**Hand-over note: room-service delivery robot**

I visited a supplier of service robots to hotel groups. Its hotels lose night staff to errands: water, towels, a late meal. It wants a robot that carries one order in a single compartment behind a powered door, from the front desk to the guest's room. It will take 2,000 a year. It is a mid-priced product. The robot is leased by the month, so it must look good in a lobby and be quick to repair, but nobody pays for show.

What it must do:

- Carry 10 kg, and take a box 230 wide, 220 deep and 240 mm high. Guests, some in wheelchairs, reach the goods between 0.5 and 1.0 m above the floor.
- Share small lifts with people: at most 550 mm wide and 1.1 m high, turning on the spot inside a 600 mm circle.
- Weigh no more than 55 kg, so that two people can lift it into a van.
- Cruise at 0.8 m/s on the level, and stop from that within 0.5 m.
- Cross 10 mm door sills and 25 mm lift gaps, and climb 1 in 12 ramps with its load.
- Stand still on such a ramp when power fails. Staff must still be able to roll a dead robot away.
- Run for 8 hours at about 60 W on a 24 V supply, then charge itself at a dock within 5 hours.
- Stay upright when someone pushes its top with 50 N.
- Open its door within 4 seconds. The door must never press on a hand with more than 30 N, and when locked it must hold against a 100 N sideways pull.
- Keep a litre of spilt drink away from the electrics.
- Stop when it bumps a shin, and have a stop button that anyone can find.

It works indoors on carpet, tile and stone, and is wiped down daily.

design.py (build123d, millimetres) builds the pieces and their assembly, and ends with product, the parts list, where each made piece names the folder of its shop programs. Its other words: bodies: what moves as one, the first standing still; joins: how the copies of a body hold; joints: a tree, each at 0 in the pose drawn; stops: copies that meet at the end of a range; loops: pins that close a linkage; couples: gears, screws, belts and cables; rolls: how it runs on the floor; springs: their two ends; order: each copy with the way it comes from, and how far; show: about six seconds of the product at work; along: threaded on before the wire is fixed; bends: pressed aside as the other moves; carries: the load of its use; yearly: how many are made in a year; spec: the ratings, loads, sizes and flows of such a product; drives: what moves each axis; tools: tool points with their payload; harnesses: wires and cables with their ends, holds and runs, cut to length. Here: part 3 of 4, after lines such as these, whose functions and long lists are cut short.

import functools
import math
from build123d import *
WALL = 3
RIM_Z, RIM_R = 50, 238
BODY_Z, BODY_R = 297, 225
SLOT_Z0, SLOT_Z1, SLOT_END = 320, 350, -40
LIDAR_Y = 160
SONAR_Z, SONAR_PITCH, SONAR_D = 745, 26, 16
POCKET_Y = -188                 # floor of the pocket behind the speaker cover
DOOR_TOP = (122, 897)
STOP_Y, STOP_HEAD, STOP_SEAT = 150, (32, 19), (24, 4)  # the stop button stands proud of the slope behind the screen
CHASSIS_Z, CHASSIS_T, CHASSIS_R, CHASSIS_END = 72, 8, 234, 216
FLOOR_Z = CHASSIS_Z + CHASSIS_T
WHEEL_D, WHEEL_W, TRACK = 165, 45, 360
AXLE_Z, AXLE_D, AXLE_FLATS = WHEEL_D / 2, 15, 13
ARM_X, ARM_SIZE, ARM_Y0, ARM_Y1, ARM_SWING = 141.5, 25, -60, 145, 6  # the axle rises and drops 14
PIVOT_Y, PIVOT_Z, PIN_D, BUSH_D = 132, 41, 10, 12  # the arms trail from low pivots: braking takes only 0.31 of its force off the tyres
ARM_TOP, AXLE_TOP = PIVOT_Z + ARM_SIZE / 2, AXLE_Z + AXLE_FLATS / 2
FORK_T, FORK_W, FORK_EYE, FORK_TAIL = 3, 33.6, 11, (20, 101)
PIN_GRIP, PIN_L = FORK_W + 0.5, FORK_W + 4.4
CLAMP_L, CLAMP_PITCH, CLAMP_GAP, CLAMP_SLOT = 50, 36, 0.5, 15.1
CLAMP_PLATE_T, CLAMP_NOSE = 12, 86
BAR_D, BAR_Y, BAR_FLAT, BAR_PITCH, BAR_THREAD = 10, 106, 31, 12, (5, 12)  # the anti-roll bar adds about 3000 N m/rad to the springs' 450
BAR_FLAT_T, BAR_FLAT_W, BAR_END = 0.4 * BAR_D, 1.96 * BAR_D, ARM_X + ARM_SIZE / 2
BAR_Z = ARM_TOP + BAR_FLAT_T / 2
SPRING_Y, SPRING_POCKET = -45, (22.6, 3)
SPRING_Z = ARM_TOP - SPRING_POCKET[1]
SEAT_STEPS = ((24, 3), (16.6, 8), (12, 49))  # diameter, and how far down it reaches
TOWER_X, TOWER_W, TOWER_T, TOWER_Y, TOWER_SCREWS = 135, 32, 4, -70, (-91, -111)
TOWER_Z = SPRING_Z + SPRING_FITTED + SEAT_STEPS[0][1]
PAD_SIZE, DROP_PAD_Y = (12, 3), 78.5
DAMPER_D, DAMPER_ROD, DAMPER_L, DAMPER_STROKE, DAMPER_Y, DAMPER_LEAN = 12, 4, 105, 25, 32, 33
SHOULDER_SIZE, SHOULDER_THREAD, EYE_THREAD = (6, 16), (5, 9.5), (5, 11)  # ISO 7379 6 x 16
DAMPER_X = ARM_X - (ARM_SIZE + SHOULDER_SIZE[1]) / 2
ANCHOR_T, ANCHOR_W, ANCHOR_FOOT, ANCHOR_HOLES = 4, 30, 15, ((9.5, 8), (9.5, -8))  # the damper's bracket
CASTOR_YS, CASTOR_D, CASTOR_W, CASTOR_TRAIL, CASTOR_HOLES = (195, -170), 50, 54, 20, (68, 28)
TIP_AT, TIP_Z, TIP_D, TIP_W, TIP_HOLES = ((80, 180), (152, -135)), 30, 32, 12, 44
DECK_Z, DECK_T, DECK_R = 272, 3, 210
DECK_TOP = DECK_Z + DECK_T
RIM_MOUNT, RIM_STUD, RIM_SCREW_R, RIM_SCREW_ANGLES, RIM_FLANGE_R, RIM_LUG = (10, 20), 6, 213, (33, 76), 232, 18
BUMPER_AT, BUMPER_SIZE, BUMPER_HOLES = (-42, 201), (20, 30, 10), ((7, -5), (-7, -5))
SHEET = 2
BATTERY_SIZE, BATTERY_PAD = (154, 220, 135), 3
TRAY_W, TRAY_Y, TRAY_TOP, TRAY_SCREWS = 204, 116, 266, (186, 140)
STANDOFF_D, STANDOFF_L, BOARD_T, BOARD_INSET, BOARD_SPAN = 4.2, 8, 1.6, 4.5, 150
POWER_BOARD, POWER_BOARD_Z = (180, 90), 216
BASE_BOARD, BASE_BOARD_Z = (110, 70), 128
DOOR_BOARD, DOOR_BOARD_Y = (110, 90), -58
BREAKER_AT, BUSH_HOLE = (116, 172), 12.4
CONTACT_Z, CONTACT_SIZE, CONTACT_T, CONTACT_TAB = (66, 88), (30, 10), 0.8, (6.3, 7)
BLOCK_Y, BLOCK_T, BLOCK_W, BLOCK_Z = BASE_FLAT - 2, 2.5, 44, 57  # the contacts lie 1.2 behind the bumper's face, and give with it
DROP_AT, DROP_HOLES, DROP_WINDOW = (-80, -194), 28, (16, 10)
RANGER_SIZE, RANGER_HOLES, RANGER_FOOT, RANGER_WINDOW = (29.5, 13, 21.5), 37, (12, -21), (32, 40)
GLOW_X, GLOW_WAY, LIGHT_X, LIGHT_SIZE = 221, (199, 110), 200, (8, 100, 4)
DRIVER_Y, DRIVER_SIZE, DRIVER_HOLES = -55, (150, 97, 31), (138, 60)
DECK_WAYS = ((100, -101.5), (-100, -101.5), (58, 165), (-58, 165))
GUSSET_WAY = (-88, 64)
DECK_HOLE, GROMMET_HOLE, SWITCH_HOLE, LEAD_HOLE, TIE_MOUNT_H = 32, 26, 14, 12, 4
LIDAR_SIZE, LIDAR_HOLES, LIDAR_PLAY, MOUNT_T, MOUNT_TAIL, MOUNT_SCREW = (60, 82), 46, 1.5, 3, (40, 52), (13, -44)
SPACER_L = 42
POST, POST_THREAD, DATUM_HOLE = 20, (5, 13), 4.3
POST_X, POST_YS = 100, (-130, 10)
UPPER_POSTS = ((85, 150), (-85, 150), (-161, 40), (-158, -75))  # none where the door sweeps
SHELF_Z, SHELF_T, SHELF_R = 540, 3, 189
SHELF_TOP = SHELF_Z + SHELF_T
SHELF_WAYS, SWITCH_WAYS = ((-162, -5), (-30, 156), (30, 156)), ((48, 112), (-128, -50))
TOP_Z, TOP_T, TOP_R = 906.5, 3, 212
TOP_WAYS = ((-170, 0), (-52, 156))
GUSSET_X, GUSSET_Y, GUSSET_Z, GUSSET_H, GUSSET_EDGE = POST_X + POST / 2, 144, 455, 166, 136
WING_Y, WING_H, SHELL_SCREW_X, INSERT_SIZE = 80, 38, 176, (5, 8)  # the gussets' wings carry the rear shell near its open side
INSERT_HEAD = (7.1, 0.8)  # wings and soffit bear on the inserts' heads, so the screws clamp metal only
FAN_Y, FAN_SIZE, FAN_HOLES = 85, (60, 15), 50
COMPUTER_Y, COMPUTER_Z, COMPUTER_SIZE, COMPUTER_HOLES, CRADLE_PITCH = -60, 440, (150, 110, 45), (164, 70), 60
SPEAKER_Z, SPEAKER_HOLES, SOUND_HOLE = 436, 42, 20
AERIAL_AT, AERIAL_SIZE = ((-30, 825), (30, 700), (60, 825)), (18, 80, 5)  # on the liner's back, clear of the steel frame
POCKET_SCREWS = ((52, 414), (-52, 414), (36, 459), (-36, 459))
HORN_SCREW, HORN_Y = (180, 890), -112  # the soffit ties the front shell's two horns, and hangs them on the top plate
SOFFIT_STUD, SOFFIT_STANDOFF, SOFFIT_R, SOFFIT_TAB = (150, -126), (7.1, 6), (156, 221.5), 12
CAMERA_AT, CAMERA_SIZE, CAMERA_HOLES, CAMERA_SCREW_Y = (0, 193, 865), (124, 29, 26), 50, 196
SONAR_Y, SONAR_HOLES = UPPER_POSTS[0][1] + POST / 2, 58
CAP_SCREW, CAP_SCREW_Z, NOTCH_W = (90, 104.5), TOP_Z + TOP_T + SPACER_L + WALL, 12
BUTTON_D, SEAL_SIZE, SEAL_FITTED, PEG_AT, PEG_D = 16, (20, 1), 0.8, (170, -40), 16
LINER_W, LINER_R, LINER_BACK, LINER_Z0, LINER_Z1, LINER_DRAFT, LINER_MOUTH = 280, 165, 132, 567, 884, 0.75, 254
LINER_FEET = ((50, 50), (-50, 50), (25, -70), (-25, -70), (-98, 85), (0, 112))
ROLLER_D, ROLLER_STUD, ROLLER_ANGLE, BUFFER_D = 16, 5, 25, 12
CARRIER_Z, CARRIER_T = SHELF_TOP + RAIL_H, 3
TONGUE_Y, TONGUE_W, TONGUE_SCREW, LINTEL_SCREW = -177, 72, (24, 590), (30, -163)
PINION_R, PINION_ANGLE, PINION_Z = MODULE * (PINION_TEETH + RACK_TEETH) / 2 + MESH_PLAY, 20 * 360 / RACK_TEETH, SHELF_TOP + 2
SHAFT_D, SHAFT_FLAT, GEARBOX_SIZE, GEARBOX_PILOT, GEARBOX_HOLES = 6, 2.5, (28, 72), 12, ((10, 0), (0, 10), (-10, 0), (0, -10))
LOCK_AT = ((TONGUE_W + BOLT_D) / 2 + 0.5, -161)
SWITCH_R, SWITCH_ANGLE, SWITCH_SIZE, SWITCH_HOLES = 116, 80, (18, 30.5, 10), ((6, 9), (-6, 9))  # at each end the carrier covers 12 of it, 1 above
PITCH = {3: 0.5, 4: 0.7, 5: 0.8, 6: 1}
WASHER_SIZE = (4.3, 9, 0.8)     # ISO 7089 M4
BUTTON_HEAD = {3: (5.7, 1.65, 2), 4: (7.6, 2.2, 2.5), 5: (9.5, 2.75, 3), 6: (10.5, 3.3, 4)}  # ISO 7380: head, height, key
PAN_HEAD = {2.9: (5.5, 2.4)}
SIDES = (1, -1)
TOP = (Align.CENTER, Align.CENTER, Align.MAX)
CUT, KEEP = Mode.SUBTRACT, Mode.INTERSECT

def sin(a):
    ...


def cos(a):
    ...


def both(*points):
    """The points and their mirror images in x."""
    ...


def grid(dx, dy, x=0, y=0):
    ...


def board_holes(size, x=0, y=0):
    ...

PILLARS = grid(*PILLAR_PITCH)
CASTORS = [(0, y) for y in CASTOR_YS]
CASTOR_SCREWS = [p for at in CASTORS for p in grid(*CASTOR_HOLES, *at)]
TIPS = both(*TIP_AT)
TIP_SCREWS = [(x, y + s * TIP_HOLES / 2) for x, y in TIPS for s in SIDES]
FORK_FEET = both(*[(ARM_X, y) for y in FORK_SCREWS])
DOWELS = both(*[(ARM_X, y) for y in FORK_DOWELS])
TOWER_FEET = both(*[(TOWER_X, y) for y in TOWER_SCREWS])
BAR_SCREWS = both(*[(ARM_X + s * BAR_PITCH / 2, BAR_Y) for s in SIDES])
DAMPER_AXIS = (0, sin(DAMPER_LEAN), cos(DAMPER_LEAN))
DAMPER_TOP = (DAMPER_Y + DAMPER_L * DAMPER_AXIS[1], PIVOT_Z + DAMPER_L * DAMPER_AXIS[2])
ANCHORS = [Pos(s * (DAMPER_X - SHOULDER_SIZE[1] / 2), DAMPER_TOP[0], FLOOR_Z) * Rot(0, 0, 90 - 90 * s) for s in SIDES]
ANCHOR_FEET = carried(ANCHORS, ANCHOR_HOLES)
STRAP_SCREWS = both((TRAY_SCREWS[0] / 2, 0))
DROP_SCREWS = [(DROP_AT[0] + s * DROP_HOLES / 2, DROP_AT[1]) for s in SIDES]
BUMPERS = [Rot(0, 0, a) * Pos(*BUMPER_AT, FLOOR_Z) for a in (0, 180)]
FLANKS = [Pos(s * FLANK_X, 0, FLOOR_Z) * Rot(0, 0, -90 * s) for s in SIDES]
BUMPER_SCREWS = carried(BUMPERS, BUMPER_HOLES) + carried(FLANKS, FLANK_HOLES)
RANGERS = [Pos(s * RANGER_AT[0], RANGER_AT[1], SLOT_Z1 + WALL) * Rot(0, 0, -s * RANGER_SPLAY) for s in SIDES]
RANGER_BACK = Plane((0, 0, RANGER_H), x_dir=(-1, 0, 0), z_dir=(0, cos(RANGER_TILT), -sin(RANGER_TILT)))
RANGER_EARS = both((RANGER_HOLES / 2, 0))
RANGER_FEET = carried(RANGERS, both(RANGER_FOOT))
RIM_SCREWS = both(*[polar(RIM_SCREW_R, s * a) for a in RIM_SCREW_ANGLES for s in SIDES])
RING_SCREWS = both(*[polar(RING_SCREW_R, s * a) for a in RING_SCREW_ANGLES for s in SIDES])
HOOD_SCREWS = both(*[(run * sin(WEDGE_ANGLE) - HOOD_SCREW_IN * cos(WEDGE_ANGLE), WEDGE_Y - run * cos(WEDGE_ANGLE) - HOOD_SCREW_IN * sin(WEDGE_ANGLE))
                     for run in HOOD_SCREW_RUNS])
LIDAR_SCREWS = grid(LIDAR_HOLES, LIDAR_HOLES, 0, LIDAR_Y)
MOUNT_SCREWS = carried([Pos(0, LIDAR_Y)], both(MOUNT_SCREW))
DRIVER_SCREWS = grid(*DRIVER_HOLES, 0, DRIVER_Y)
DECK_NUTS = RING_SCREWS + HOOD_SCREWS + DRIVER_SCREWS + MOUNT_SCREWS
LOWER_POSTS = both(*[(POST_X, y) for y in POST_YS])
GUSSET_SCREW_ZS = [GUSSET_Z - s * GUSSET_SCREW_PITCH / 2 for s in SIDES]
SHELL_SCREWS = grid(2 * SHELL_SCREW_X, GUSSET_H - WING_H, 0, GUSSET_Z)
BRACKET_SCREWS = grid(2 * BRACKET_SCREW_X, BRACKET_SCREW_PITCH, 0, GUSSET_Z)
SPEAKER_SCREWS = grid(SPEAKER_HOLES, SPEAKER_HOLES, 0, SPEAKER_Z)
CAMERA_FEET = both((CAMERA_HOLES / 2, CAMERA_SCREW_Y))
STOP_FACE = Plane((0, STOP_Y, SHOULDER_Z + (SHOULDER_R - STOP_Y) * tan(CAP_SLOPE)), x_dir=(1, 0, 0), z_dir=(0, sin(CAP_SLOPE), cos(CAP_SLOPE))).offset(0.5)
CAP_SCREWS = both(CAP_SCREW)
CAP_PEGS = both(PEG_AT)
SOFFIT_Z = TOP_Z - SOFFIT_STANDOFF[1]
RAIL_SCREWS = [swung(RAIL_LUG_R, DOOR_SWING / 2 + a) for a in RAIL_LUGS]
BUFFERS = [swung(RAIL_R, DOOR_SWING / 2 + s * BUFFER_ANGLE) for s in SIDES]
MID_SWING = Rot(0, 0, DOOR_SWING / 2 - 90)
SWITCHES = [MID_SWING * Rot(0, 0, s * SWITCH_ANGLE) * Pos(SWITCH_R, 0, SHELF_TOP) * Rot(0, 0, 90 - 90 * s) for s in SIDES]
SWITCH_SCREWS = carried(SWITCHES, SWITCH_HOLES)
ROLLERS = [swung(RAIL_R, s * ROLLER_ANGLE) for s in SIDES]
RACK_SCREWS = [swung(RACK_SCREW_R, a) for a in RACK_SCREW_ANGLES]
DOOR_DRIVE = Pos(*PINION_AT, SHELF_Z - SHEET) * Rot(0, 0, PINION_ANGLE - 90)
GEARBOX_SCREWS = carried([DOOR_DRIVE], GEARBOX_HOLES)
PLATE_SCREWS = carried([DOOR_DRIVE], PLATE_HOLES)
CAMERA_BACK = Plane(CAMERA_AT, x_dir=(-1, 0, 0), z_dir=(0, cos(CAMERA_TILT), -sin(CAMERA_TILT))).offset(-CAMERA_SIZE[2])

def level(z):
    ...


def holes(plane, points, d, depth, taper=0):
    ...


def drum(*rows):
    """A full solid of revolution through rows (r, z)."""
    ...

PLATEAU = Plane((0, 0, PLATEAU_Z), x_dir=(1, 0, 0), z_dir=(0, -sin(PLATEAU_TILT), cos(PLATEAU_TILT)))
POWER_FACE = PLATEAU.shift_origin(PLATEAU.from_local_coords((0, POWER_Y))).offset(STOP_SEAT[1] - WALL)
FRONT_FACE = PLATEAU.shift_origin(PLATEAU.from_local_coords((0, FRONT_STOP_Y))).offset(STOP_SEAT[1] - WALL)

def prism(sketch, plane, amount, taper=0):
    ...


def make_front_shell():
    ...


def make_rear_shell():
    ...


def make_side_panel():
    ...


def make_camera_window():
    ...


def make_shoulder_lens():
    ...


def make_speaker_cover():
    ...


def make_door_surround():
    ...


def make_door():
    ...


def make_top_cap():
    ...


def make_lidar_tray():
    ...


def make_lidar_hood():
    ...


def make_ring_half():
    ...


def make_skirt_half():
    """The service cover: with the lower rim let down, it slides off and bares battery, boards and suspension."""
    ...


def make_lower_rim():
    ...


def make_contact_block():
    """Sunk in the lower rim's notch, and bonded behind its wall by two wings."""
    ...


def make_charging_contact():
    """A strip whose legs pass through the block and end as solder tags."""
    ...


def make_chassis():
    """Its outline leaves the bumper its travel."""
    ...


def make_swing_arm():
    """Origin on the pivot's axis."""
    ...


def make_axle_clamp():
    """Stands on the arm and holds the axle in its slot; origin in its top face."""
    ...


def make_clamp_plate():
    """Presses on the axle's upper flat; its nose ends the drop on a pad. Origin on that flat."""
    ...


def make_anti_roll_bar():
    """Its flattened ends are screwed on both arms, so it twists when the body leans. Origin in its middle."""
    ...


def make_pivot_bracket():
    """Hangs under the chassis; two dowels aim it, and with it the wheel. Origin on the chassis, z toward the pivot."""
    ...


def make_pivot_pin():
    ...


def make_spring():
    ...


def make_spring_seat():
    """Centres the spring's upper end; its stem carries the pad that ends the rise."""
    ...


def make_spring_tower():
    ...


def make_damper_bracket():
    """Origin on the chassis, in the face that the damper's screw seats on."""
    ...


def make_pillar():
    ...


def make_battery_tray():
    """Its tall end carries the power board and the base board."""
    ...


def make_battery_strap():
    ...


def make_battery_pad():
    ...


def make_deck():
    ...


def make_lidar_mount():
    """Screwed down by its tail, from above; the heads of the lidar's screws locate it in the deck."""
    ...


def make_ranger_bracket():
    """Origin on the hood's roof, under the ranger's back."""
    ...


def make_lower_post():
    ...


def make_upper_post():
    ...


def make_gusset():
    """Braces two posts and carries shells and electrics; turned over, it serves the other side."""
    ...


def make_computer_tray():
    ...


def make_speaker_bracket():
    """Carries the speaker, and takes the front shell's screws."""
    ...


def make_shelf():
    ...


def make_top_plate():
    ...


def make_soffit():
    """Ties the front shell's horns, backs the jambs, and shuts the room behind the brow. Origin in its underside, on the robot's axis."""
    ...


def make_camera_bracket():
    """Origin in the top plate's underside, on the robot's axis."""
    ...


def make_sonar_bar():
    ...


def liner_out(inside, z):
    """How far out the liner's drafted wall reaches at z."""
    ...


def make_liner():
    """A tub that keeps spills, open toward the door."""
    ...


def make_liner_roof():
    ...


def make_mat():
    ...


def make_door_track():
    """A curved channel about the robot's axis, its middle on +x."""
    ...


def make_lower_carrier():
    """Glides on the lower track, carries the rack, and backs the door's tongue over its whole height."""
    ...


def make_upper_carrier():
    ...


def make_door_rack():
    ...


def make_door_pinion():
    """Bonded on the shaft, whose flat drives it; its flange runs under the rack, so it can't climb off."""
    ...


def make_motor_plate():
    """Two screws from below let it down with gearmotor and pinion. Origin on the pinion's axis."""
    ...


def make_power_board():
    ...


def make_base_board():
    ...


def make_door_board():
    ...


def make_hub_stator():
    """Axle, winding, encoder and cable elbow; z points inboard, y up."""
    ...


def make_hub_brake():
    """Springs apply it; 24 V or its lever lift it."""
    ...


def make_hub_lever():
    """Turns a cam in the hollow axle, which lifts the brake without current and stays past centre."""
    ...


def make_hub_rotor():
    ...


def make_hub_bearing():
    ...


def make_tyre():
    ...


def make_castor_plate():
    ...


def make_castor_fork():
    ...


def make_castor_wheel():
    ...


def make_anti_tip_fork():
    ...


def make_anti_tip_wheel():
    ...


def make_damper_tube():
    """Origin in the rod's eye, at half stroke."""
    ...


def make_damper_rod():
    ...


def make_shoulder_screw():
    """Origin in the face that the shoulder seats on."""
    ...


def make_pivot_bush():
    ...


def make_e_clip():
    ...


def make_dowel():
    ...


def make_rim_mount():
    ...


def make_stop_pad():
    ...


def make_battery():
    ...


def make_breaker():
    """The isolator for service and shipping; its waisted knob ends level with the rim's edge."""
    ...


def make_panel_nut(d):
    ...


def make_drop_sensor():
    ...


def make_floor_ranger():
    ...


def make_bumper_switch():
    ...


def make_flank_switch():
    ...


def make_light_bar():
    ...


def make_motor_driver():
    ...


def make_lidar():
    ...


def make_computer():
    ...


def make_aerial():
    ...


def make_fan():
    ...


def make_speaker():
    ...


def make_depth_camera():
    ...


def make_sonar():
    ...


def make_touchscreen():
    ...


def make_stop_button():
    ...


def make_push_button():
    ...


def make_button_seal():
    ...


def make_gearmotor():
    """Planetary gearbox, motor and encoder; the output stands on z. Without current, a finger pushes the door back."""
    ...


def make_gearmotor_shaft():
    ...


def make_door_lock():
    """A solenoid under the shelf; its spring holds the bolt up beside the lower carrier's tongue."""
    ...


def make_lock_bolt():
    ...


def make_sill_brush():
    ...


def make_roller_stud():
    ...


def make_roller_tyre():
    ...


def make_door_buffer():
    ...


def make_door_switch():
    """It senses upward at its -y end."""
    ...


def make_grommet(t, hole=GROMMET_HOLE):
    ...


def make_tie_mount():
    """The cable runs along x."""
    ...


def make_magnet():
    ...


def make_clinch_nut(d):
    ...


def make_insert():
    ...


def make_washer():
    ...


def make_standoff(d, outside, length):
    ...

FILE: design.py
def make_spacer():
    with BuildPart() as part:
        with BuildSketch():
            RegularPolygon(4, 6, major_radius=False)
        extrude(amount=SPACER_L)
        Cylinder(2, 6, align=TOP)
        holes(level(SPACER_L), [(0, 0)], 4, -10)
    return part.part


def make_slot_nut():
    """Origin in the post's face."""
    with BuildPart() as part:
        with BuildSketch(Plane.XZ):
            Polygon((2.9, -0.6), (-2.9, -0.6), (-2.9, -1.8), (-5.2, -1.8), (-5.2, -3.3), (-3.2, -5.3), (3.2, -5.3), (5.2, -3.3), (5.2, -1.8),
                    (2.9, -1.8), align=None)
        extrude(amount=5, both=True)
        holes(level(0), [(0, 0)], 4, -6)
    return part.part


def socket(z, key, depth):
    with BuildSketch() as hexagon:
        RegularPolygon(key / 2, 6, major_radius=False)
    add(prism(hexagon.sketch, level(z), -depth), mode=CUT)


@functools.cache
def make_button_screw(d, length):
    head, height, key = BUTTON_HEAD[d]
    with BuildPart() as part:
        add(drum((0.39 * d, -length), (d / 2, 0.12 * d - length), (d / 2, 0), (head / 2, 0), (head / 2, 0.15 * height), (0.45 * head, 0.4 * height),
                 (0.24 * head, height)))
        socket(height, key, 0.6 * height)
    return part.part


@functools.cache
def make_cap_screw(length):
    """ISO 4762 M6."""
    with BuildPart() as part:
        add(drum((2.4, -length), (3, 0.6 - length), (3, 0), (5, 0), (5, 5.4), (4.5, 6)))
        socket(6, 5, 3.3)
    return part.part


@functools.cache
def make_tapping_screw(d, length):
    head, height = PAN_HEAD[d]
    with BuildPart() as part:
        add(drum((0.1 * d, -length), (d / 2, 0.8 * d - length), (d / 2, 0), (head / 2, 0), (head / 2, 0.58 * height), (0.33 * head, height)))
        with Locations((0, 0, height)), PolarLocations(0, 2, angular_range=180):
            Box(d, 0.2 * d, height / 2, align=TOP, mode=CUT)
    return part.part


# ================================================================ where the copies stand
def facing(point, way, x=None):
    """A place whose z points that way."""
    return Plane(point, x_dir=x, z_dir=way).location


def on(points, z):
    return [Pos(x, y, z) for x, y in points]


def under(points, z):
    return [Pos(x, y, z) * Rot(180, 0, 0) for x, y in points]


def toward(points, y, way):
    """Places (x, z) in the plane at y, their z along +y or -y."""
    return [facing((x, y, z), (0, way, 0), (1, 0, 0)) for x, z in points]


X, Y, Z = (1, 0, 0), (0, 1, 0), (0, 0, 1)
NX, NY, NZ = (-1, 0, 0), (0, -1, 0), (0, 0, -1)
HANDS = ((1, "right", 1), (2, "left", -1))  # as it drives
ENDS = ((1, "leading"), (2, "trailing"))
HOME, TWICE, MIDDLE = [Location()], [Rot(0, 0, 0), Rot(0, 0, 180)], [(0, 0)]
HUBS = [facing((s * TRACK / 2, 0, AXLE_Z), (-s, 0, 0), (0, -s, 0)) for s in SIDES]
DAMPERS = [facing((s * DAMPER_X, DAMPER_Y, PIVOT_Z), DAMPER_AXIS, X) for s in SIDES]
BOARD_Y = TRAY_Y - SHEET + STANDOFF_L
BOARDS = {"Power board": (facing((0, BOARD_Y, POWER_BOARD_Z), (0, 1, 0), (-1, 0, 0)), POWER_BOARD),
          "Base board": (facing((0, BOARD_Y, BASE_BOARD_Z), (0, 1, 0), (-1, 0, 0)), BASE_BOARD),
          "Door board": (facing((-GUSSET_X - STANDOFF_L, DOOR_BOARD_Y, GUSSET_Z), (-1, 0, 0), (0, -1, 0)), DOOR_BOARD)}
BOARD_CORNERS = [at * Pos(x, y) for at, size in BOARDS.values() for x, y in board_holes(size)]
GUSSET_NUTS = [facing((s * GUSSET_X, y, z), (s, 0, 0), (0, 1, 0)) for z in GUSSET_SCREW_ZS for s in SIDES for y in POST_YS]
SLOT_NUTS = GUSSET_NUTS + toward(both((UPPER_POSTS[0][0], SONAR_Z)), SONAR_Y, 1)
UPPER_CARRIER_Z = DOOR_TOP[1] - WALL - SHEET
DOOR_ROLLERS = under(ROLLERS, CARRIER_Z) + on(ROLLERS, UPPER_CARRIER_Z + SHEET)
BATTERY_TOP = FLOOR_Z + SHEET + BATTERY_SIZE[2]
PORT_Y = COMPUTER_Y + COMPUTER_SIZE[1] / 2
AERIALS = [facing((x, liner_out(LINER_BACK, z), z), (0, cos(LINER_DRAFT), -sin(LINER_DRAFT)), X) for x, z in AERIAL_AT]
CLINCH_NUTS = {  # by thread: the sheet that each is pressed into, and where
    4: [(host, at) for host, places in (
        ("Deck-1", under(DECK_NUTS, DECK_Z)),
        ("Gusset-1", [facing((GUSSET_X, y, z), NX) for y, z in grid(FAN_HOLES, FAN_HOLES, FAN_Y, GUSSET_Z)]),
        *[(f"Gusset-{k}", toward(BRACKET_SCREWS[k - 1::2], SHEET - GUSSET_Y, 1)) for k in (1, 2)],
        ("Computer tray-1", under(grid(*COMPUTER_HOLES, 0, COMPUTER_Y), COMPUTER_Z - SHEET)),
        ("Computer tray-1", [facing((x, y, GUSSET_Z), (-x, 0, 0)) for x, y in grid(2 * (GUSSET_X - SHEET), CRADLE_PITCH, 0, COMPUTER_Y)]),
        ("Speaker bracket-1", toward(POCKET_SCREWS, POCKET_Y + WALL + SHEET, 1)),
        ("Shelf-1", under(LINER_FEET, SHELF_Z) + on(PLATE_SCREWS, SHELF_TOP)),
        ("Lower carrier-1", on(ROLLERS, CARRIER_Z + CARRIER_T) + toward(both(TONGUE_SCREW), TONGUE_Y + CARRIER_T, 1)),
        ("Upper carrier-1", under(ROLLERS + both(LINTEL_SCREW), UPPER_CARRIER_Z)),
        ("Top plate-1", under(CAP_SCREWS, TOP_Z)),
        ("Camera bracket-1", under(CAMERA_FEET, TOP_Z - SHEET))) for at in places],
    3: [(host, at) for host, places in (
        ("Speaker bracket-1", toward(SPEAKER_SCREWS, POCKET_Y + WALL, -1)),
        *[(f"Ranger bracket-{k}", [at * nut for nut in on(both(RANGER_FOOT), SHEET) + [RANGER_BACK.location * ear for ear in under(RANGER_EARS, -SHEET)]])
          for k, at in enumerate(RANGERS, 1)],
        ("Top plate-1", on(RAIL_SCREWS, TOP_Z + TOP_T)),
        ("Sonar bar-1", toward(both((SONAR_HOLES / 2, SONAR_Z)), SONAR_Y, -1))) for at in places],
}
TIE_MOUNTS = {  # what each is stuck to, and where
    **{f"{hand} {which}": ("Chassis-1", Pos(s * x, y, FLOOR_Z) * Rot(0, 0, s * turn))
       for _, hand, s in HANDS for which, x, y, turn in (("flank", 216, 52, 90), ("outer", 164, 131, -20), ("inner", 84, 134, -20))},
    **{f"{hand} brake": (f"Damper bracket-{k}", ANCHORS[k - 1] * facing((-ANCHOR_T, 0, 26), NX, Y)) for k, hand, _ in HANDS},
    **{f"tray {end}": ("Battery tray-1", facing((89, s * 86, FLOOR_Z + SHEET), Z, Y)) for s, (_, end) in zip(SIDES, ENDS)},
    "tail": ("Chassis-1", Pos(60, -148, FLOOR_Z) * Rot(0, 0, 40)),
    "drop": ("Chassis-1", Pos(-18, -170, FLOOR_Z)),
    "strap": ("Battery strap-1", facing((BATTERY_SIZE[0] / 2 + 3, 0, 104), X, Y)),
    **{f"gusset {k}": ("Gusset-2", facing((-GUSSET_X - SHEET, 36, GUSSET_Z + 18 * (k - 2)), NX, Y)) for k in (1, 2, 3)},
    **{f"bar {k}": ("Sonar bar-1", facing((-30 - 17 * k, SONAR_Y + SHEET, SONAR_Z), Y, Z)) for k in (1, 2)},
    **{f"{hand} post": (f"Lower post-{k}", facing((s * POST_X, POST_YS[0] + POST / 2, 308), Y, Z)) for k, hand, s in HANDS},
}

PLACES = {
    "Chassis": on(MIDDLE, CHASSIS_Z),
    "Castor plate": on(CASTORS, 0),
    "Castor fork": on(CASTORS, 0),
    "Castor wheel": [facing((x, y - CASTOR_TRAIL, CASTOR_D / 2), (1, 0, 0)) for x, y in CASTORS],
    "Anti tip fork": on(TIPS, 0),
    "Anti tip wheel": [facing((x, y, TIP_Z), (1, 0, 0)) for x, y in TIPS],
    "Castor screw": under(CASTOR_SCREWS + TIP_SCREWS, CHASSIS_Z - 2.5),
    "Pivot bracket": [at * Rot(0, 180, 0) for at in on(both((ARM_X, PIVOT_Y)), CHASSIS_Z)],
    "Dowel": on(DOWELS, CHASSIS_Z - FORK_T - 1),
    "Pivot bracket screw": under(FORK_FEET, CHASSIS_Z - FORK_T),
    "Swing arm": on(both((ARM_X, PIVOT_Y)), PIVOT_Z),
    "Pivot bush": [facing((s * ARM_X + k * ARM_SIZE / 2, PIVOT_Y, PIVOT_Z), (k, 0, 0)) for s in SIDES for k in SIDES],
    "Pivot pin": [facing((s * (ARM_X + FORK_W / 2), PIVOT_Y, PIVOT_Z), (-s, 0, 0)) for s in SIDES],
    "Pivot clip": [facing((s * (ARM_X + FORK_W / 2 - PIN_GRIP), PIVOT_Y, PIVOT_Z), (-s, 0, 0), Z) for s in SIDES],
    "Hub motor stator": HUBS,
    "Hub motor brake": HUBS,
    "Hub motor bearing": [at * Pos(0, 0, z) for at in HUBS for z in (8, -19)],
    "Hub motor rotor": HUBS,
    "Tyre": HUBS,
    "Hub motor lever": HUBS,
    "Axle clamp": on(both((ARM_X, 0)), AXLE_TOP - CLAMP_GAP),
    "Clamp plate": on(both((ARM_X, 0)), AXLE_TOP),

    "Clamp screw": on(grid(2 * ARM_X, CLAMP_PITCH), AXLE_TOP + CLAMP_PLATE_T),
    "Anti roll bar": on([(0, BAR_Y)], BAR_Z),
    "Bar screw": on(BAR_SCREWS, ARM_TOP + BAR_FLAT_T),
    "Damper bracket": ANCHORS,
    "Damper bracket screw": on(ANCHOR_FEET, FLOOR_Z + ANCHOR_T),
    "Damper tube": DAMPERS,
    "Damper rod": DAMPERS,
    "Damper screw": [facing((s * (DAMPER_X - k * SHOULDER_SIZE[1] / 2), *eye), (k * s, 0, 0)) for k, eye in ((1, DAMPER_TOP), (-1, (DAMPER_Y, PIVOT_Z)))
                     for s in SIDES],
    "Spring": on(both((ARM_X, SPRING_Y)), SPRING_Z),
    "Spring seat": under(both((ARM_X, SPRING_Y)), TOWER_Z),
    "Seat screw": on(both((ARM_X, SPRING_Y)), TOWER_Z + TOWER_T),
    "Rise pad": on(both((ARM_X, SPRING_Y)), TOWER_Z - SEAT_STEPS[-1][1]),
    "Drop pad": under(both((ARM_X, DROP_PAD_Y)), FLOOR_Z),
    "Spring tower": on(both((TOWER_X, 0)), FLOOR_Z),
    "Tower screw": on(TOWER_FEET, FLOOR_Z + TOWER_T),
    "Pillar": on(PILLARS, FLOOR_Z),
    "Pillar screw": under(PILLARS, CHASSIS_Z),
    "Battery tray": on(MIDDLE, FLOOR_Z),
    "Tray screw": on(grid(*TRAY_SCREWS), FLOOR_Z + SHEET),
    "Battery": on(MIDDLE, FLOOR_Z + SHEET),
    "Battery pad": on(MIDDLE, BATTERY_TOP - 1),
    "Battery strap": on(MIDDLE, FLOOR_Z + SHEET),
    "Strap screw": on(STRAP_SCREWS, FLOOR_Z + 2 * SHEET),
    "Power board": [BOARDS["Power board"][0]],
    "Base board": [BOARDS["Base board"][0]],
    "Door board": [BOARDS["Door board"][0]],
    "Standoff": [at * Pos(0, 0, -STANDOFF_L) for at in BOARD_CORNERS],
    "Board screw": [at * Pos(0, 0, BOARD_T) for at in BOARD_CORNERS],
    "Breaker": on([BREAKER_AT], FLOOR_Z),
    "Breaker nut": under([BREAKER_AT], CHASSIS_Z),
    "Contact block": HOME,
    "Charging contact": toward([(0, z) for z in CONTACT_Z], BLOCK_Y, 1),
    "Drop sensor": on([DROP_AT], FLOOR_Z),
    "Drop sensor screw": on(DROP_SCREWS, FLOOR_Z + WALL),
    "Bumper switch": BUMPERS,
    "Flank switch": FLANKS,
    "Bumper switch screw": on(BUMPER_SCREWS, FLOOR_Z + BUMPER_SIZE[2]),
    "Floor light": under(both((GLOW_X, 0)), CHASSIS_Z),
    "Deck": on(MIDDLE, DECK_Z),
    "Deck screw": on(PILLARS, DECK_TOP),
    "Deck grommet": on(DECK_WAYS, DECK_Z),
    "Motor driver": on([(0, DRIVER_Y)], DECK_TOP),
    "Driver screw": on(DRIVER_SCREWS, DECK_TOP + WALL),
    "Lidar mount": on([(0, LIDAR_Y)], DECK_TOP),
    "Lidar": on([(0, LIDAR_Y)], DECK_TOP + MOUNT_T),
    "Lidar screw": under(LIDAR_SCREWS, DECK_TOP),
    "Mount screw": on(MOUNT_SCREWS, DECK_TOP + MOUNT_T),
    "Skirt half": TWICE,
    "Ring half": TWICE,
    "Ring screw": on(RING_SCREWS, BODY_Z),
    "Lower rim": HOME,
    "Rim mount": under(RIM_SCREWS, CHASSIS_Z),
    "Rim screw": under(RIM_SCREWS, RIM_Z),
    "Hood spacer": on(HOOD_SCREWS, DECK_TOP),
    "Lidar tray": HOME,
    "Lidar hood": HOME,
    "Hood screw": on(HOOD_SCREWS, SLOT_Z0 + WALL),
    "Ranger bracket": RANGERS,
    "Floor ranger": [at * RANGER_BACK.location for at in RANGERS],
    "Ranger screw": [at * RANGER_BACK.location * ear for at in RANGERS for ear in on(RANGER_EARS, WALL)] + under(RANGER_FEET, SLOT_Z1),
    "Lower post": on(LOWER_POSTS, DECK_TOP),
    "Upper post": on(UPPER_POSTS, SHELF_TOP),
    "Post screw": under(LOWER_POSTS, DECK_Z) + under(UPPER_POSTS, SHELF_Z) + on(LOWER_POSTS, SHELF_TOP) + on(UPPER_POSTS, TOP_Z + TOP_T),
    "Slot nut": SLOT_NUTS,
    "Slot washer": [at * Pos(0, 0, SHEET) for at in SLOT_NUTS],
    "Slot screw": [at * Pos(0, 0, SHEET + WASHER_SIZE[2]) for at in SLOT_NUTS],
    "Gusset": [Pos(0, 0, GUSSET_Z) * Rot(0, a, 0) for a in (0, 180)],
    "Computer tray": on([(0, COMPUTER_Y)], COMPUTER_Z),
    "Cradle screw": [facing((x, y, GUSSET_Z), (x, 0, 0)) for x, y in grid(2 * (GUSSET_X + SHEET), CRADLE_PITCH, 0, COMPUTER_Y)],
    "Computer": on([(0, COMPUTER_Y)], COMPUTER_Z),
    "Aerial": AERIALS,
    "Computer screw": on(grid(*COMPUTER_HOLES, 0, COMPUTER_Y), COMPUTER_Z + WALL),
    "Fan": [facing((GUSSET_X + SHEET, FAN_Y, GUSSET_Z), (1, 0, 0), (0, 1, 0))],
    "Fan screw": [facing((GUSSET_X + SHEET + FAN_SIZE[1], y, z), (1, 0, 0)) for y, z in grid(FAN_HOLES, FAN_HOLES, FAN_Y, GUSSET_Z)],
    "Speaker bracket": on(MIDDLE, GUSSET_Z),
    "Bracket screw": toward(BRACKET_SCREWS, -GUSSET_Y - SHEET, -1),
    "Speaker": toward([(0, SPEAKER_Z)], POCKET_Y + WALL + SHEET, 1),
    "Speaker screw": toward(SPEAKER_SCREWS, POCKET_Y + 2 * WALL + SHEET, 1),
    "Shelf": on(MIDDLE, SHELF_Z),
    "Shelf grommet": on(SHELF_WAYS, SHELF_Z),
    "Gusset grommet": [facing((-GUSSET_X, GUSSET_WAY[0], GUSSET_Z + GUSSET_WAY[1]), (-1, 0, 0))],
    "Door track": [Pos(0, 0, SHELF_TOP) * MID_SWING, Pos(0, 0, TOP_Z) * MID_SWING * Rot(180, 0, 0)],
    "Track screw": on(RAIL_SCREWS, SHELF_TOP + WALL),
    "Upper track screw": under(RAIL_SCREWS, TOP_Z - WALL),
    "Door buffer": on(BUFFERS, SHELF_TOP + WALL),
    "Door gearmotor": [DOOR_DRIVE],
    "Gearmotor shaft": [DOOR_DRIVE],
    "Gearmotor screw": on(GEARBOX_SCREWS, SHELF_Z),
    "Motor plate": [DOOR_DRIVE],
    "Plate screw": under(PLATE_SCREWS, SHELF_Z - SHEET),
    "Door pinion": [DOOR_DRIVE * Pos(0, 0, PINION_Z - SHELF_Z + SHEET)],
    "Door lock": on([LOCK_AT], SHELF_Z),
    "Lock bolt": on([LOCK_AT], SHELF_Z),
    "Lock nut": on([LOCK_AT], SHELF_TOP),
    "Door switch": SWITCHES,
    "Switch screw": on(SWITCH_SCREWS, SHELF_TOP + SWITCH_SIZE[2]),
    "Lower carrier": on(MIDDLE, CARRIER_Z),
    "Door rack": on(MIDDLE, CARRIER_Z),
    "Rack screw": on(RACK_SCREWS, CARRIER_Z + CARRIER_T),
    "Upper carrier": on(MIDDLE, UPPER_CARRIER_Z),
    "Roller stud": DOOR_ROLLERS,
    "Roller tyre": DOOR_ROLLERS,
    "Door": HOME,
    "Door screw": on(both(LINTEL_SCREW), DOOR_TOP[1]) + toward(both(TONGUE_SCREW), TONGUE_Y - WALL, -1),
    "Liner": HOME,
    "Sill brush": HOME,
    "Sealing washer": on(LINER_FEET, LINER_Z0),
    "Liner screw": on(LINER_FEET, LINER_Z0 + WASHER_SIZE[2]),
    "Mat": on(MIDDLE, LINER_Z0),
    "Liner roof": on(MIDDLE, LINER_Z1),
    "Top plate": on(MIDDLE, TOP_Z),
    "Top grommet": on(TOP_WAYS, TOP_Z),
    "Shoulder light": on(both((LIGHT_X, 0)), TOP_Z + TOP_T),
    "Camera bracket": on(MIDDLE, TOP_Z),
    "Depth camera": [CAMERA_BACK.location],
    "Camera screw": [CAMERA_BACK.location * at for at in under(both((CAMERA_HOLES / 2, 0)), -SHEET)] + on(CAMERA_FEET, TOP_Z + TOP_T),
    "Sonar bar": toward([(0, SONAR_Z)], SONAR_Y, 1),
    "Sonar": toward([(0, SONAR_Z)], SONAR_Y + SHEET, 1),
    "Sonar screw": toward(both((SONAR_HOLES / 2, SONAR_Z)), SONAR_Y + SHEET + WALL, 1),
    "Rear shell": HOME,
    "Camera window": HOME,
    "Shell insert": toward(SHELL_SCREWS, WING_Y, -1) + toward(both(HORN_SCREW), HORN_Y, 1),
    "Rear shell screw": toward(SHELL_SCREWS, WING_Y - SHEET, -1),
    "Front shell": HOME,
    "Door surround": HOME,
    "Side panel": TWICE,
    "Soffit": on(MIDDLE, SOFFIT_Z),
    "Soffit standoff": on(both(SOFFIT_STUD), SOFFIT_Z),
    "Soffit screw": toward(both(HORN_SCREW), HORN_Y + SHEET, 1) + on(both(SOFFIT_STUD), TOP_Z + TOP_T),
    "Front shell screw": toward(POCKET_SCREWS, POCKET_Y, -1),
    "Speaker cover": HOME,
    "Magnet": toward(POCKET_SCREWS, POCKET_Y - BUTTON_HEAD[4][1], -1),
    "Cap spacer": on(CAP_SCREWS, TOP_Z + TOP_T),
    "Top cap": HOME,
    "Shoulder lens": TWICE,
    "Touchscreen": [PLATEAU.location],
    "Button seal": [STOP_FACE.location, POWER_FACE.location, FRONT_FACE.location],
    "Stop button": [face.offset(SEAL_FITTED).location for face in (STOP_FACE, FRONT_FACE)],
    "Push button": [POWER_FACE.offset(SEAL_FITTED).location],
    "Button nut": [(-face.offset(-STOP_SEAT[1])).location for face in (STOP_FACE, POWER_FACE, FRONT_FACE)],
    "Cap washer": on(CAP_SCREWS, CAP_SCREW_Z),
    "Cap screw": on(CAP_SCREWS, CAP_SCREW_Z + WASHER_SIZE[2]),
    "Peg grommet": on(CAP_PEGS, TOP_Z),
    "Switch grommet": on(SWITCH_WAYS, SHELF_Z),
    "Clinch nut": [at for _, at in CLINCH_NUTS[4]],
    "Small clinch nut": [at for _, at in CLINCH_NUTS[3]],
    "Tie mount": [at for _, at in TIE_MOUNTS.values()],
}


def placed(name, piece):
    return [place * piece for place in PLACES[name]]


if __name__ == "__main__":
    assembly = Compound(children=[
        *placed("Chassis", make_chassis()),  # Chassis
        *placed("Castor plate", make_castor_plate()),  # Castor plate
        *placed("Castor fork", make_castor_fork()),  # Castor fork
        *placed("Castor wheel", make_castor_wheel()),  # Castor wheel
        *placed("Anti tip fork", make_anti_tip_fork()),  # Anti tip fork
        *placed("Anti tip wheel", make_anti_tip_wheel()),  # Anti tip wheel
        *placed("Castor screw", make_button_screw(5, 8)),  # Castor screw
        *placed("Pivot bracket", make_pivot_bracket()),  # Pivot bracket
        *placed("Dowel", make_dowel()),  # Dowel
        *placed("Pivot bracket screw", make_button_screw(6, 10)),  # Pivot bracket screw
        *placed("Swing arm", make_swing_arm()),  # Swing arm
        *placed("Pivot bush", make_pivot_bush()),  # Pivot bush
        *placed("Pivot pin", make_pivot_pin()),  # Pivot pin
        *placed("Pivot clip", make_e_clip()),  # Pivot clip
        *placed("Hub motor stator", make_hub_stator()),  # Hub motor stator
        *placed("Hub motor brake", make_hub_brake()),  # Hub motor brake
        *placed("Hub motor bearing", make_hub_bearing()),  # Hub motor bearing
        *placed("Hub motor rotor", make_hub_rotor()),  # Hub motor rotor
        *placed("Tyre", make_tyre()),  # Tyre
        *placed("Hub motor lever", make_hub_lever()),  # Hub motor lever
        *placed("Axle clamp", make_axle_clamp()),  # Axle clamp
        *placed("Anti roll bar", make_anti_roll_bar()),  # Anti roll bar
        *placed("Bar screw", make_button_screw(5, 12)),  # Bar screw
        *placed("Clamp plate", make_clamp_plate()),  # Clamp plate
        *placed("Clamp screw", make_cap_screw(60)),  # Clamp screw
        *placed("Damper bracket", make_damper_bracket()),  # Damper bracket
        *placed("Damper bracket screw", make_button_screw(5, 12)),  # Damper bracket screw
        *placed("Damper tube", make_damper_tube()),  # Damper tube
        *placed("Damper rod", make_damper_rod()),  # Damper rod
        *placed("Damper screw", make_shoulder_screw()),  # Damper screw
        *placed("Spring", make_spring()),  # Spring
        *placed("Spring seat", make_spring_seat()),  # Spring seat
        *placed("Seat screw", make_button_screw(5, 12)),  # Seat screw
        *placed("Rise pad", make_stop_pad()),  # Rise pad
        *placed("Drop pad", make_stop_pad()),  # Drop pad
        *placed("Spring tower", make_spring_tower()),  # Spring tower
        *placed("Tower screw", make_button_screw(6, 12)),  # Tower screw
        *placed("Pillar", make_pillar()),  # Pillar
        *placed("Pillar screw", make_button_screw(6, 20)),  # Pillar screw
        *placed("Battery tray", make_battery_tray()),  # Battery tray
        *placed("Tray screw", make_button_screw(4, 8)),  # Tray screw
        *placed("Battery", make_battery()),  # Battery
        *placed("Battery pad", make_battery_pad()),  # Battery pad
        *placed("Battery strap", make_battery_strap()),  # Battery strap
        *placed("Strap screw", make_button_screw(4, 10)),  # Strap screw
        *placed("Power board", make_power_board()),  # Power board
        *placed("Base board", make_base_board()),  # Base board
        *placed("Door board", make_door_board()),  # Door board
        *placed("Standoff", make_standoff(3, STANDOFF_D, STANDOFF_L)),  # Standoff
        *placed("Board screw", make_button_screw(3, 6)),  # Board screw
        *placed("Breaker", make_breaker()),  # Breaker
        *placed("Breaker nut", make_panel_nut(12)),  # Breaker nut
        *placed("Contact block", make_contact_block()),  # Contact block
        *placed("Charging contact", make_charging_contact()),  # Charging contact
        *placed("Drop sensor", make_drop_sensor()),  # Drop sensor
        *placed("Drop sensor screw", make_button_screw(3, 6)),  # Drop sensor screw
        *placed("Bumper switch", make_bumper_switch()),  # Bumper switch
        *placed("Flank switch", make_flank_switch()),  # Flank switch
        *placed("Bumper switch screw", make_button_screw(3, 16)),  # Bumper switch screw
        *placed("Floor light", make_light_bar()),  # Floor light
        *placed("Deck", make_deck()),  # Deck
        *placed("Deck screw", make_button_screw(6, 16)),  # Deck screw
        *placed("Deck grommet", make_grommet(DECK_T, DECK_HOLE)),  # Deck grommet
        *placed("Motor driver", make_motor_driver()),  # Motor driver
        *placed("Driver screw", make_button_screw(4, 8)),  # Driver screw
        *placed("Lidar mount", make_lidar_mount()),  # Lidar mount
        *placed("Lidar", make_lidar()),  # Lidar
        *placed("Lidar screw", make_button_screw(3, 8)),  # Lidar screw
        *placed("Mount screw", make_button_screw(4, 8)),  # Mount screw
        *placed("Skirt half", make_skirt_half()),  # Skirt half
        *placed("Ring half", make_ring_half()),  # Ring half
        *placed("Ring screw", make_button_screw(4, 30)),  # Ring screw
        *placed("Lower rim", make_lower_rim()),  # Lower rim
        *placed("Rim mount", make_rim_mount()),  # Rim mount
        *placed("Rim screw", make_button_screw(4, 6)),  # Rim screw
        *placed("Hood spacer", make_spacer()),  # Hood spacer
        *placed("Lidar tray", make_lidar_tray()),  # Lidar tray
        *placed("Lidar hood", make_lidar_hood()),  # Lidar hood
        *placed("Hood screw", make_button_screw(4, 12)),  # Hood screw
        *placed("Ranger bracket", make_ranger_bracket()),  # Ranger bracket
        *placed("Floor ranger", make_floor_ranger()),  # Floor ranger
        *placed("Ranger screw", make_button_screw(3, 8)),  # Ranger screw
        *placed("Lower post", make_lower_post()),  # Lower post
        *placed("Upper post", make_upper_post()),  # Upper post
        *placed("Post screw", make_button_screw(5, 12)),  # Post screw
        *placed("Slot nut", make_slot_nut()),  # Slot nut
        *placed("Slot screw", make_button_screw(4, 12)),  # Slot screw
        *placed("Gusset", make_gusset()),  # Gusset
        *placed("Computer tray", make_computer_tray()),  # Computer tray
        *placed("Cradle screw", make_button_screw(4, 6)),  # Cradle screw
        *placed("Computer", make_computer()),  # Computer
        *placed("Aerial", make_aerial()),  # Aerial
        *placed("Computer screw", make_button_screw(4, 8)),  # Computer screw
        *placed("Fan", make_fan()),  # Fan
        *placed("Fan screw", make_button_screw(4, 20)),  # Fan screw
        *placed("Speaker bracket", make_speaker_bracket()),  # Speaker bracket
        *placed("Bracket screw", make_button_screw(4, 6)),  # Bracket screw
        *placed("Speaker", make_speaker()),  # Speaker
        *placed("Speaker screw", make_button_screw(3, 8)),  # Speaker screw
        *placed("Shelf", make_shelf()),  # Shelf
        *placed("Shelf grommet", make_grommet(SHELF_T)),  # Shelf grommet
        *placed("Gusset grommet", make_grommet(SHEET)),  # Gusset grommet
        *placed("Door track", make_door_track()),  # Door track
        *placed("Track screw", make_button_screw(3, 6)),  # Track screw
        *placed("Upper track screw", make_button_screw(3, 8)),  # Upper track screw
        *placed("Door buffer", make_door_buffer()),  # Door buffer
        *placed("Door gearmotor", make_gearmotor()),  # Door gearmotor
        *placed("Gearmotor shaft", make_gearmotor_shaft()),  # Gearmotor shaft
        *placed("Gearmotor screw", make_button_screw(3, 8)),  # Gearmotor screw
        *placed("Motor plate", make_motor_plate()),  # Motor plate
        *placed("Plate screw", make_button_screw(4, 8)),  # Plate screw
        *placed("Door pinion", make_door_pinion()),  # Door pinion
        *placed("Door lock", make_door_lock()),  # Door lock
        *placed("Lock bolt", make_lock_bolt()),  # Lock bolt
        *placed("Lock nut", make_panel_nut(12)),  # Lock nut
        *placed("Door switch", make_door_switch()),  # Door switch
        *placed("Switch screw", make_button_screw(3, 16)),  # Switch screw
        *placed("Lower carrier", make_lower_carrier()),  # Lower carrier
        *placed("Door rack", make_door_rack()),  # Door rack
        *placed("Rack screw", make_tapping_screw(2.9, 9.5)),  # Rack screw
        *placed("Upper carrier", make_upper_carrier()),  # Upper carrier
        *placed("Roller stud", make_roller_stud()),  # Roller stud
        *placed("Roller tyre", make_roller_tyre()),  # Roller tyre
        *placed("Door", make_door()),  # Door
        *placed("Door screw", make_button_screw(4, 8)),  # Door screw
        *placed("Liner", make_liner()),  # Liner
        *placed("Sill brush", make_sill_brush()),  # Sill brush
        *placed("Sealing washer", make_washer()),  # Sealing washer
        *placed("Liner screw", make_button_screw(4, 30)),  # Liner screw
        *placed("Mat", make_mat()),  # Mat
        *placed("Liner roof", make_liner_roof()),  # Liner roof
        *placed("Top plate", make_top_plate()),  # Top plate
        *placed("Top grommet", make_grommet(TOP_T)),  # Top grommet
        *placed("Shoulder light", make_light_bar()),  # Shoulder light
        *placed("Camera bracket", make_camera_bracket()),  # Camera bracket
        *placed("Depth camera", make_depth_camera()),  # Depth camera
        *placed("Camera screw", make_button_screw(4, 8)),  # Camera screw
        *placed("Sonar bar", make_sonar_bar()),  # Sonar bar
        *placed("Sonar", make_sonar()),  # Sonar
        *placed("Sonar screw", make_button_screw(3, 8)),  # Sonar screw
        *placed("Rear shell", make_rear_shell()),  # Rear shell
        *placed("Camera window", make_camera_window()),  # Camera window
        *placed("Shell insert", make_insert()),  # Shell insert
        *placed("Rear shell screw", make_button_screw(4, 10)),  # Rear shell screw
        *placed("Front shell", make_front_shell()),  # Front shell
        *placed("Door surround", make_door_surround()),  # Door surround
        *placed("Side panel", make_side_panel()),  # Side panel
        *placed("Soffit", make_soffit()),  # Soffit
        *placed("Soffit standoff", make_standoff(4, *SOFFIT_STANDOFF)),  # Soffit standoff
        *placed("Soffit screw", make_button_screw(4, 8)),  # Soffit screw
        *placed("Front shell screw", make_button_screw(4, 8)),  # Front shell screw
        *placed("Speaker cover", make_speaker_cover()),  # Speaker cover
        *placed("Magnet", make_magnet()),  # Magnet
        *placed("Cap spacer", make_spacer()),  # Cap spacer
        *placed("Top cap", make_top_cap()),  # Top cap
        *placed("Shoulder lens", make_shoulder_lens()),  # Shoulder lens
        *placed("Touchscreen", make_touchscreen()),  # Touchscreen
        *placed("Stop button", make_stop_button()),  # Stop button
        *placed("Push button", make_push_button()),  # Push button
        *placed("Button nut", make_panel_nut(BUTTON_D)),  # Button nut
        *placed("Button seal", make_button_seal()),  # Button seal
        *placed("Cap washer", make_washer()),  # Cap washer
        *placed("Cap screw", make_button_screw(4, 10)),  # Cap screw
        *placed("Peg grommet", make_grommet(TOP_T, PEG_D + 4)),  # Peg grommet
        *placed("Switch grommet", make_grommet(SHELF_T, SWITCH_HOLE)),  # Switch grommet
        *placed("Clinch nut", make_clinch_nut(4)),  # Clinch nut
        *placed("Small clinch nut", make_clinch_nut(3)),  # Small clinch nut
        *placed("Slot washer", make_washer()),  # Slot washer
        *placed("Tie mount", make_tie_mount()),  # Tie mount
    ])


# ================================================================ pieces
WHITE, BLACK, ZINC = "#f4f4f2 plastic", "black plastic", "zinc steel"
STEEL, SHEET_STEEL, TURNING_STEEL = "mild steel S235", "steel DC01", "free-cutting steel 11SMnPb30"
HUB_MOTOR = "6.5 inch brushless hub servo motor 24 V 150 W, 6 N m, with Hall sensors, 1024-line encoder and spring-applied brake of 5 N m with hand release"
CASTOR = "twin-wheel swivel castor 50 mm, polyurethane, 60 kg"
RIGID_CASTOR = "rigid castor 32 mm, nylon, 30 kg"
DAMPER = "hydraulic damper 12 mm, stroke 25, 1.5 N s/mm both ways, with bushed eyes of 6 mm"
GEARMOTOR = "planetary gear motor 28 mm, 24 V 6 W, 27:1, 100 rpm, 0.3 N m, with Hall encoder and suppressor"
LOCK = "solenoid bolt 24 V 7 W, 8 mm, stroke 6, sprung out, M12 nose"
ROLLER = "acetal-tyred ball bearing roller 16 x 6 on an M4 stud"
COMPUTER = "fanless computer 24 V 20 W with CAN, Wi-Fi, 4G and long-range radio"


def unit(name, grams, finish, **more):
    return {"bought": name, "grams": grams, "finish": finish, **more}


def thread(male, d, start, length, pitch=None):
    return {"male": male, "d": d, "pitch": pitch or PITCH[d], "from": start, "to": (*start[:2], start[2] + length)}


SPACER = unit("hexagon spacer M4 x 42, male and female", 16, ZINC, threads=[thread(True, 4, (0, 0, 0), -6), thread(False, 4, (0, 0, SPACER_L), -10)])
PANEL_NUT = unit("panel nut M12x1", 2, ZINC, threads=[thread(False, 12, (0, 0, 0), 3, 1)])
MADE = {
    "Chassis": (STEEL, "black paint"),
    "Pivot bracket": (STEEL, ZINC),
    "Swing arm": (STEEL, ZINC),
    "Pivot pin": (TURNING_STEEL, ZINC),
    "Axle clamp": (STEEL, ZINC),
    "Anti roll bar": ("alloy steel 42CrMo4", "blackened steel"),
    "Spring": ("spring steel", "blackened steel"),
    "Spring seat": ("aluminium 6061-T6", "aluminium"),
    "Spring tower": ("structural steel S355", ZINC),
    "Pillar": (TURNING_STEEL, ZINC),
    "Battery tray": (SHEET_STEEL, ZINC),
    "Battery pad": ("foam", "black rubber"),
    "Battery strap": (SHEET_STEEL, ZINC),
    "Power board": ("FR4", "green plastic"),
    "Base board": ("FR4", "green plastic"),
    "Door board": ("FR4", "green plastic"),
    "Contact block": ("PC-ABS V0", WHITE),
    "Charging contact": ("brass C260", "gold"),
    "Deck": (STEEL, ZINC),
    "Lidar mount": ("aluminium 5052-H32", "aluminium"),
    "Skirt half": ("ABS", WHITE),
    "Ring half": ("PC", "#1c3aa8 plastic"),
    "Lower rim": ("ABS", WHITE),
    "Lidar tray": ("ABS", WHITE),
    "Lidar hood": ("ABS", "#8a8a88 plastic"),
    "Ranger bracket": (SHEET_STEEL, ZINC),
    "Lower post": ("aluminium 6063-T6", "aluminium"),
    "Upper post": ("aluminium 6063-T6", "aluminium"),
    "Gusset": (SHEET_STEEL, ZINC),
    "Computer tray": (SHEET_STEEL, ZINC),
    "Speaker bracket": (SHEET_STEEL, ZINC),
    "Shelf": (SHEET_STEEL, ZINC),
    "Door track": ("acetal (POM)", BLACK),
    "Motor plate": (SHEET_STEEL, ZINC),
    "Door pinion": ("sintered steel", "steel"),
    "Lower carrier": (SHEET_STEEL, ZINC),
    "Door rack": ("PA6-GF30", BLACK),
    "Upper carrier": (SHEET_STEEL, ZINC),
    "Door": ("ABS", WHITE),
    "Liner": ("ABS", "#c8cacc plastic"),
    "Mat": ("silicone", "grey rubber"),
    "Liner roof": ("ABS", "#c8cacc plastic"),
    "Top plate": ("aluminium 5052-H32", "aluminium"),
    "Camera bracket": (SHEET_STEEL, ZINC),
    "Sonar bar": (SHEET_STEEL, ZINC),
    "Rear shell": ("ABS", WHITE),
    "Camera window": ("PC", "#15151a plastic"),
    "Front shell": ("ABS", WHITE),
    "Door surround": ("ABS", WHITE),
    "Side panel": ("ABS", WHITE),
    "Speaker cover": ("ABS", WHITE),
    "Top cap": ("ABS", WHITE),
    "Shoulder lens": ("PC", "#c4e4ff plastic"),
    "Clamp plate": (STEEL, ZINC),
    "Damper bracket": (STEEL, ZINC),
    "Soffit": (SHEET_STEEL, "#f4f4f2 paint"),
}
# Machine screws are steel with a locking patch (DIN 267-28); the magnets cling to the front shell's.
BOUGHT = {
    "Castor plate": unit(CASTOR, 110, ZINC),
    "Castor fork": unit(CASTOR, 130, ZINC),
    "Castor wheel": unit(CASTOR, 110, "#c02a22 plastic"),
    "Anti tip fork": unit(RIGID_CASTOR, 55, ZINC),
    "Anti tip wheel": unit(RIGID_CASTOR, 20, WHITE),
    "Castor screw": {"bought": "ISO7380 M5x8"},
    "Pivot bracket screw": {"bought": "ISO7380 M6x10"},
    "Dowel": {"bought": "ISO2338 4x10"},
    "Pivot bush": unit("flanged polymer bush 10 x 12 x 10", 1, "dark grey plastic", material="PA6"),
    "Pivot clip": {"bought": "DIN6799 8"},
    "Hub motor stator": unit(HUB_MOTOR, 1400, "steel"),
    "Hub motor brake": unit(HUB_MOTOR, 210, "steel"),
    "Hub motor bearing": unit(HUB_MOTOR, 45, "steel"),
    "Hub motor rotor": unit(HUB_MOTOR, 1080, "aluminium"),
    "Tyre": unit(HUB_MOTOR, 430, "grey rubber"),
    "Hub motor lever": unit(HUB_MOTOR, 20, "blackened steel"),
    "Clamp screw": {"bought": "ISO4762 M6x60"},
    "Bar screw": {"bought": "ISO7380 M5x12"},
    "Damper bracket screw": {"bought": "ISO7380 M5x12"},
    "Damper tube": unit(DAMPER, 40, "black paint"),
    "Damper rod": unit(DAMPER, 15, "steel"),
    "Damper screw": unit("shoulder screw ISO 7379 6 x 16, M5", 7, "blackened steel", threads=[thread(True, SHOULDER_THREAD[0], (0, 0, 0), -SHOULDER_THREAD[1])]),
    "Seat screw": {"bought": "ISO7380 M5x12"},
    "Rise pad": {"bought": "FOOT 12x3"},
    "Drop pad": {"bought": "FOOT 12x3"},
    "Tower screw": {"bought": "ISO7380 M6x12"},
    "Pillar screw": {"bought": "ISO7380 M6x20"},
    "Tray screw": {"bought": "ISO7380 M4x8"},
    "Battery": unit("LiFePO4 battery pack 24 V 25 Ah with protection board, thermistor and charge gauge on CAN", 6000, "#2b4a7a plastic"),
    "Strap screw": {"bought": "ISO7380 M4x10"},
    "Standoff": {"bought": "STANDOFF M3x8"},
    "Board screw": {"bought": "ISO7380 M3x6"},
    "Breaker": unit("push-pull circuit breaker switch 32 V 20 A, M12 bush", 35, BLACK, threads=[thread(True, 12, (0, 0, 0), -CHASSIS_T - 6, 1)]),
    "Breaker nut": PANEL_NUT,
    "Drop sensor": unit("infrared drop sensor 5 V 20 mA", 6, BLACK),
    "Drop sensor screw": {"bought": "ISO7380 M3x6"},

    "Bumper switch": unit("sealed long-stroke plunger switch with leads, 1 NC, 24 V 0.1 A, pretravel 0.8, overtravel 15", 14, BLACK),
    "Flank switch": unit("sealed micro switch with spring plunger and leads, 1 NC, 24 V 0.1 A, pretravel 0.8, overtravel 6", 12, BLACK),
    "Bumper switch screw": {"bought": "ISO7380 M3x16"},
    "Floor light": unit("self-adhesive blue LED bar 5 V 1 W", 6, "#3050ff plastic"),
    "Deck screw": {"bought": "ISO7380 M6x16"},
    "Deck grommet": unit("grommet 32 x 3", 4, "black rubber", material="rubber"),
    "Motor driver": unit("two-channel servo driver 24 V 2 x 15 A, CAN", 430, "black paint"),
    "Driver screw": {"bought": "ISO7380 M4x8"},
    "Lidar": unit("lidar scanner 270 degrees 10 m, 12 V 4 W, Ethernet", 180, BLACK,
                  threads=[thread(False, 3, (x, y, 0), 8) for x, y in grid(LIDAR_HOLES, LIDAR_HOLES)]),
    "Lidar screw": {"bought": "ISO7380 M3x8"},
    "Mount screw": {"bought": "ISO7380 M4x8"},
    "Ring screw": {"bought": "ISO7380 M4x30"},
    "Rim mount": unit("rubber-metal mount 10 x 20, 40 Shore A, M4 male and female", 4, "black rubber",
                      threads=[thread(True, 4, (0, 0, 0), -RIM_STUD), thread(False, 4, (0, 0, RIM_MOUNT[1]), -RIM_STUD)]),
    "Rim screw": {"bought": "ISO7380 M4x6"},
    "Hood spacer": SPACER,
    "Hood screw": {"bought": "ISO7380 M4x12"},
    "Floor ranger": unit("infrared distance sensor GP2Y0A02YK0F, 20 to 150 cm, 5 V 33 mA", 5, BLACK),
    "Ranger screw": {"bought": "ISO7380 M3x8"},
    "Post screw": {"bought": "ISO7380 M5x12"},
    "Slot nut": unit("slot nut M4 for 6 mm slots, spring loaded", 2, ZINC, threads=[thread(False, 4, (0, 0, -0.6), -4.7)]),
    "Slot screw": {"bought": "ISO7380 M4x12"},
    "Cradle screw": {"bought": "ISO7380 M4x6"},
    "Computer": unit(COMPUTER, 1100, "dark grey paint"),
    "Aerial": unit("self-adhesive flat aerial with coax lead and SMA plug", 10, BLACK),
    "Computer screw": {"bought": "ISO7380 M4x8"},
    "Fan": unit("fan 60 x 15, 12 V 1 W", 35, BLACK),
    "Fan screw": {"bought": "ISO7380 M4x20"},
    "Bracket screw": {"bought": "ISO7380 M4x6"},
    "Speaker": unit("loudspeaker 53 mm, 4 ohm 5 W", 110, BLACK),
    "Speaker screw": {"bought": "ISO7380 M3x8"},
    "Shelf grommet": unit("grommet 26 x 3", 3, "black rubber", material="rubber"),
    "Gusset grommet": unit("grommet 26 x 2", 3, "black rubber", material="rubber"),
    "Track screw": {"bought": "ISO7380 M3x6"},
    "Upper track screw": {"bought": "ISO7380 M3x8"},
    "Door buffer": unit("rubber buffer 12 x 7 with M3 stud", 2, "black rubber", threads=[thread(True, 3, (0, 0, 0), -6)]),
    "Door gearmotor": unit(GEARMOTOR, 170, ZINC, threads=[thread(False, 3, (x, y, 0), -7) for x, y in GEARBOX_HOLES]),
    "Gearmotor shaft": unit(GEARMOTOR, 15, "steel"),
    "Gearmotor screw": {"bought": "ISO7380 M3x8"},
    "Plate screw": {"bought": "ISO7380 M4x8"},
    "Door lock": unit(LOCK, 100, ZINC, threads=[thread(True, 12, (0, 0, 0), 9, 1)]),
    "Lock bolt": unit(LOCK, 16, "steel"),
    "Lock nut": PANEL_NUT,
    "Door switch": unit("flat inductive proximity switch 12 V, NPN, 5 mm", 25, "#d07820 plastic"),
    "Switch screw": {"bought": "ISO7380 M3x16"},
    "Rack screw": {"bought": "TAPPING 2.9x9.5"},
    "Roller stud": unit(ROLLER, 2, "steel", threads=[thread(True, 4, (0, 0, 0), -ROLLER_STUD)]),
    "Roller tyre": unit(ROLLER, 3, WHITE),
    "Door screw": {"bought": "ISO7380 M4x8"},
    "Sill brush": unit("self-adhesive strip brush 7 x 17, soft nylon bristles", 8, BLACK, material="PA6", flexible=True),
    "Sealing washer": {"bought": "NYLON M4"},
    "Liner screw": {"bought": "ISO7380 M4x30"},
    "Top grommet": unit("grommet 26 x 3", 3, "black rubber", material="rubber"),
    "Shoulder light": unit("self-adhesive blue LED bar 12 V 1.2 W", 6, "#3050ff plastic"),
    "Depth camera": unit("stereo depth camera, USB-C 5 V 3 W", 120, "dark grey paint",
                         threads=[thread(False, 4, (x, y, 0), 8) for x, y in both((CAMERA_HOLES / 2, 0))]),
    "Camera screw": {"bought": "ISO7380 M4x8"},
    "Sonar": unit("ultrasonic range sensor 5 V 15 mA", 25, "dark grey plastic"),
    "Sonar screw": {"bought": "ISO7380 M3x8"},
    "Shell insert": unit("headed brass heat-set insert M4 x 8, head 7.1 x 0.8", 0.7, "brass",
                         threads=[thread(False, 4, (0, 0, 0), -INSERT_SIZE[1] - INSERT_HEAD[1])]),
    "Rear shell screw": {"bought": "ISO7380 M4x10"},
    "Front shell screw": {"bought": "ISO7380 M4x8"},
    "Soffit standoff": {"bought": "STANDOFF M4x6"},
    "Soffit screw": {"bought": "ISO7380 M4x8"},
    "Magnet": {"bought": "MAGNET 6x3"},
    "Cap spacer": SPACER,
    "Touchscreen": unit("8 inch touchscreen panel computer 12 V 8 W", 520, "#2a2c3c plastic"),
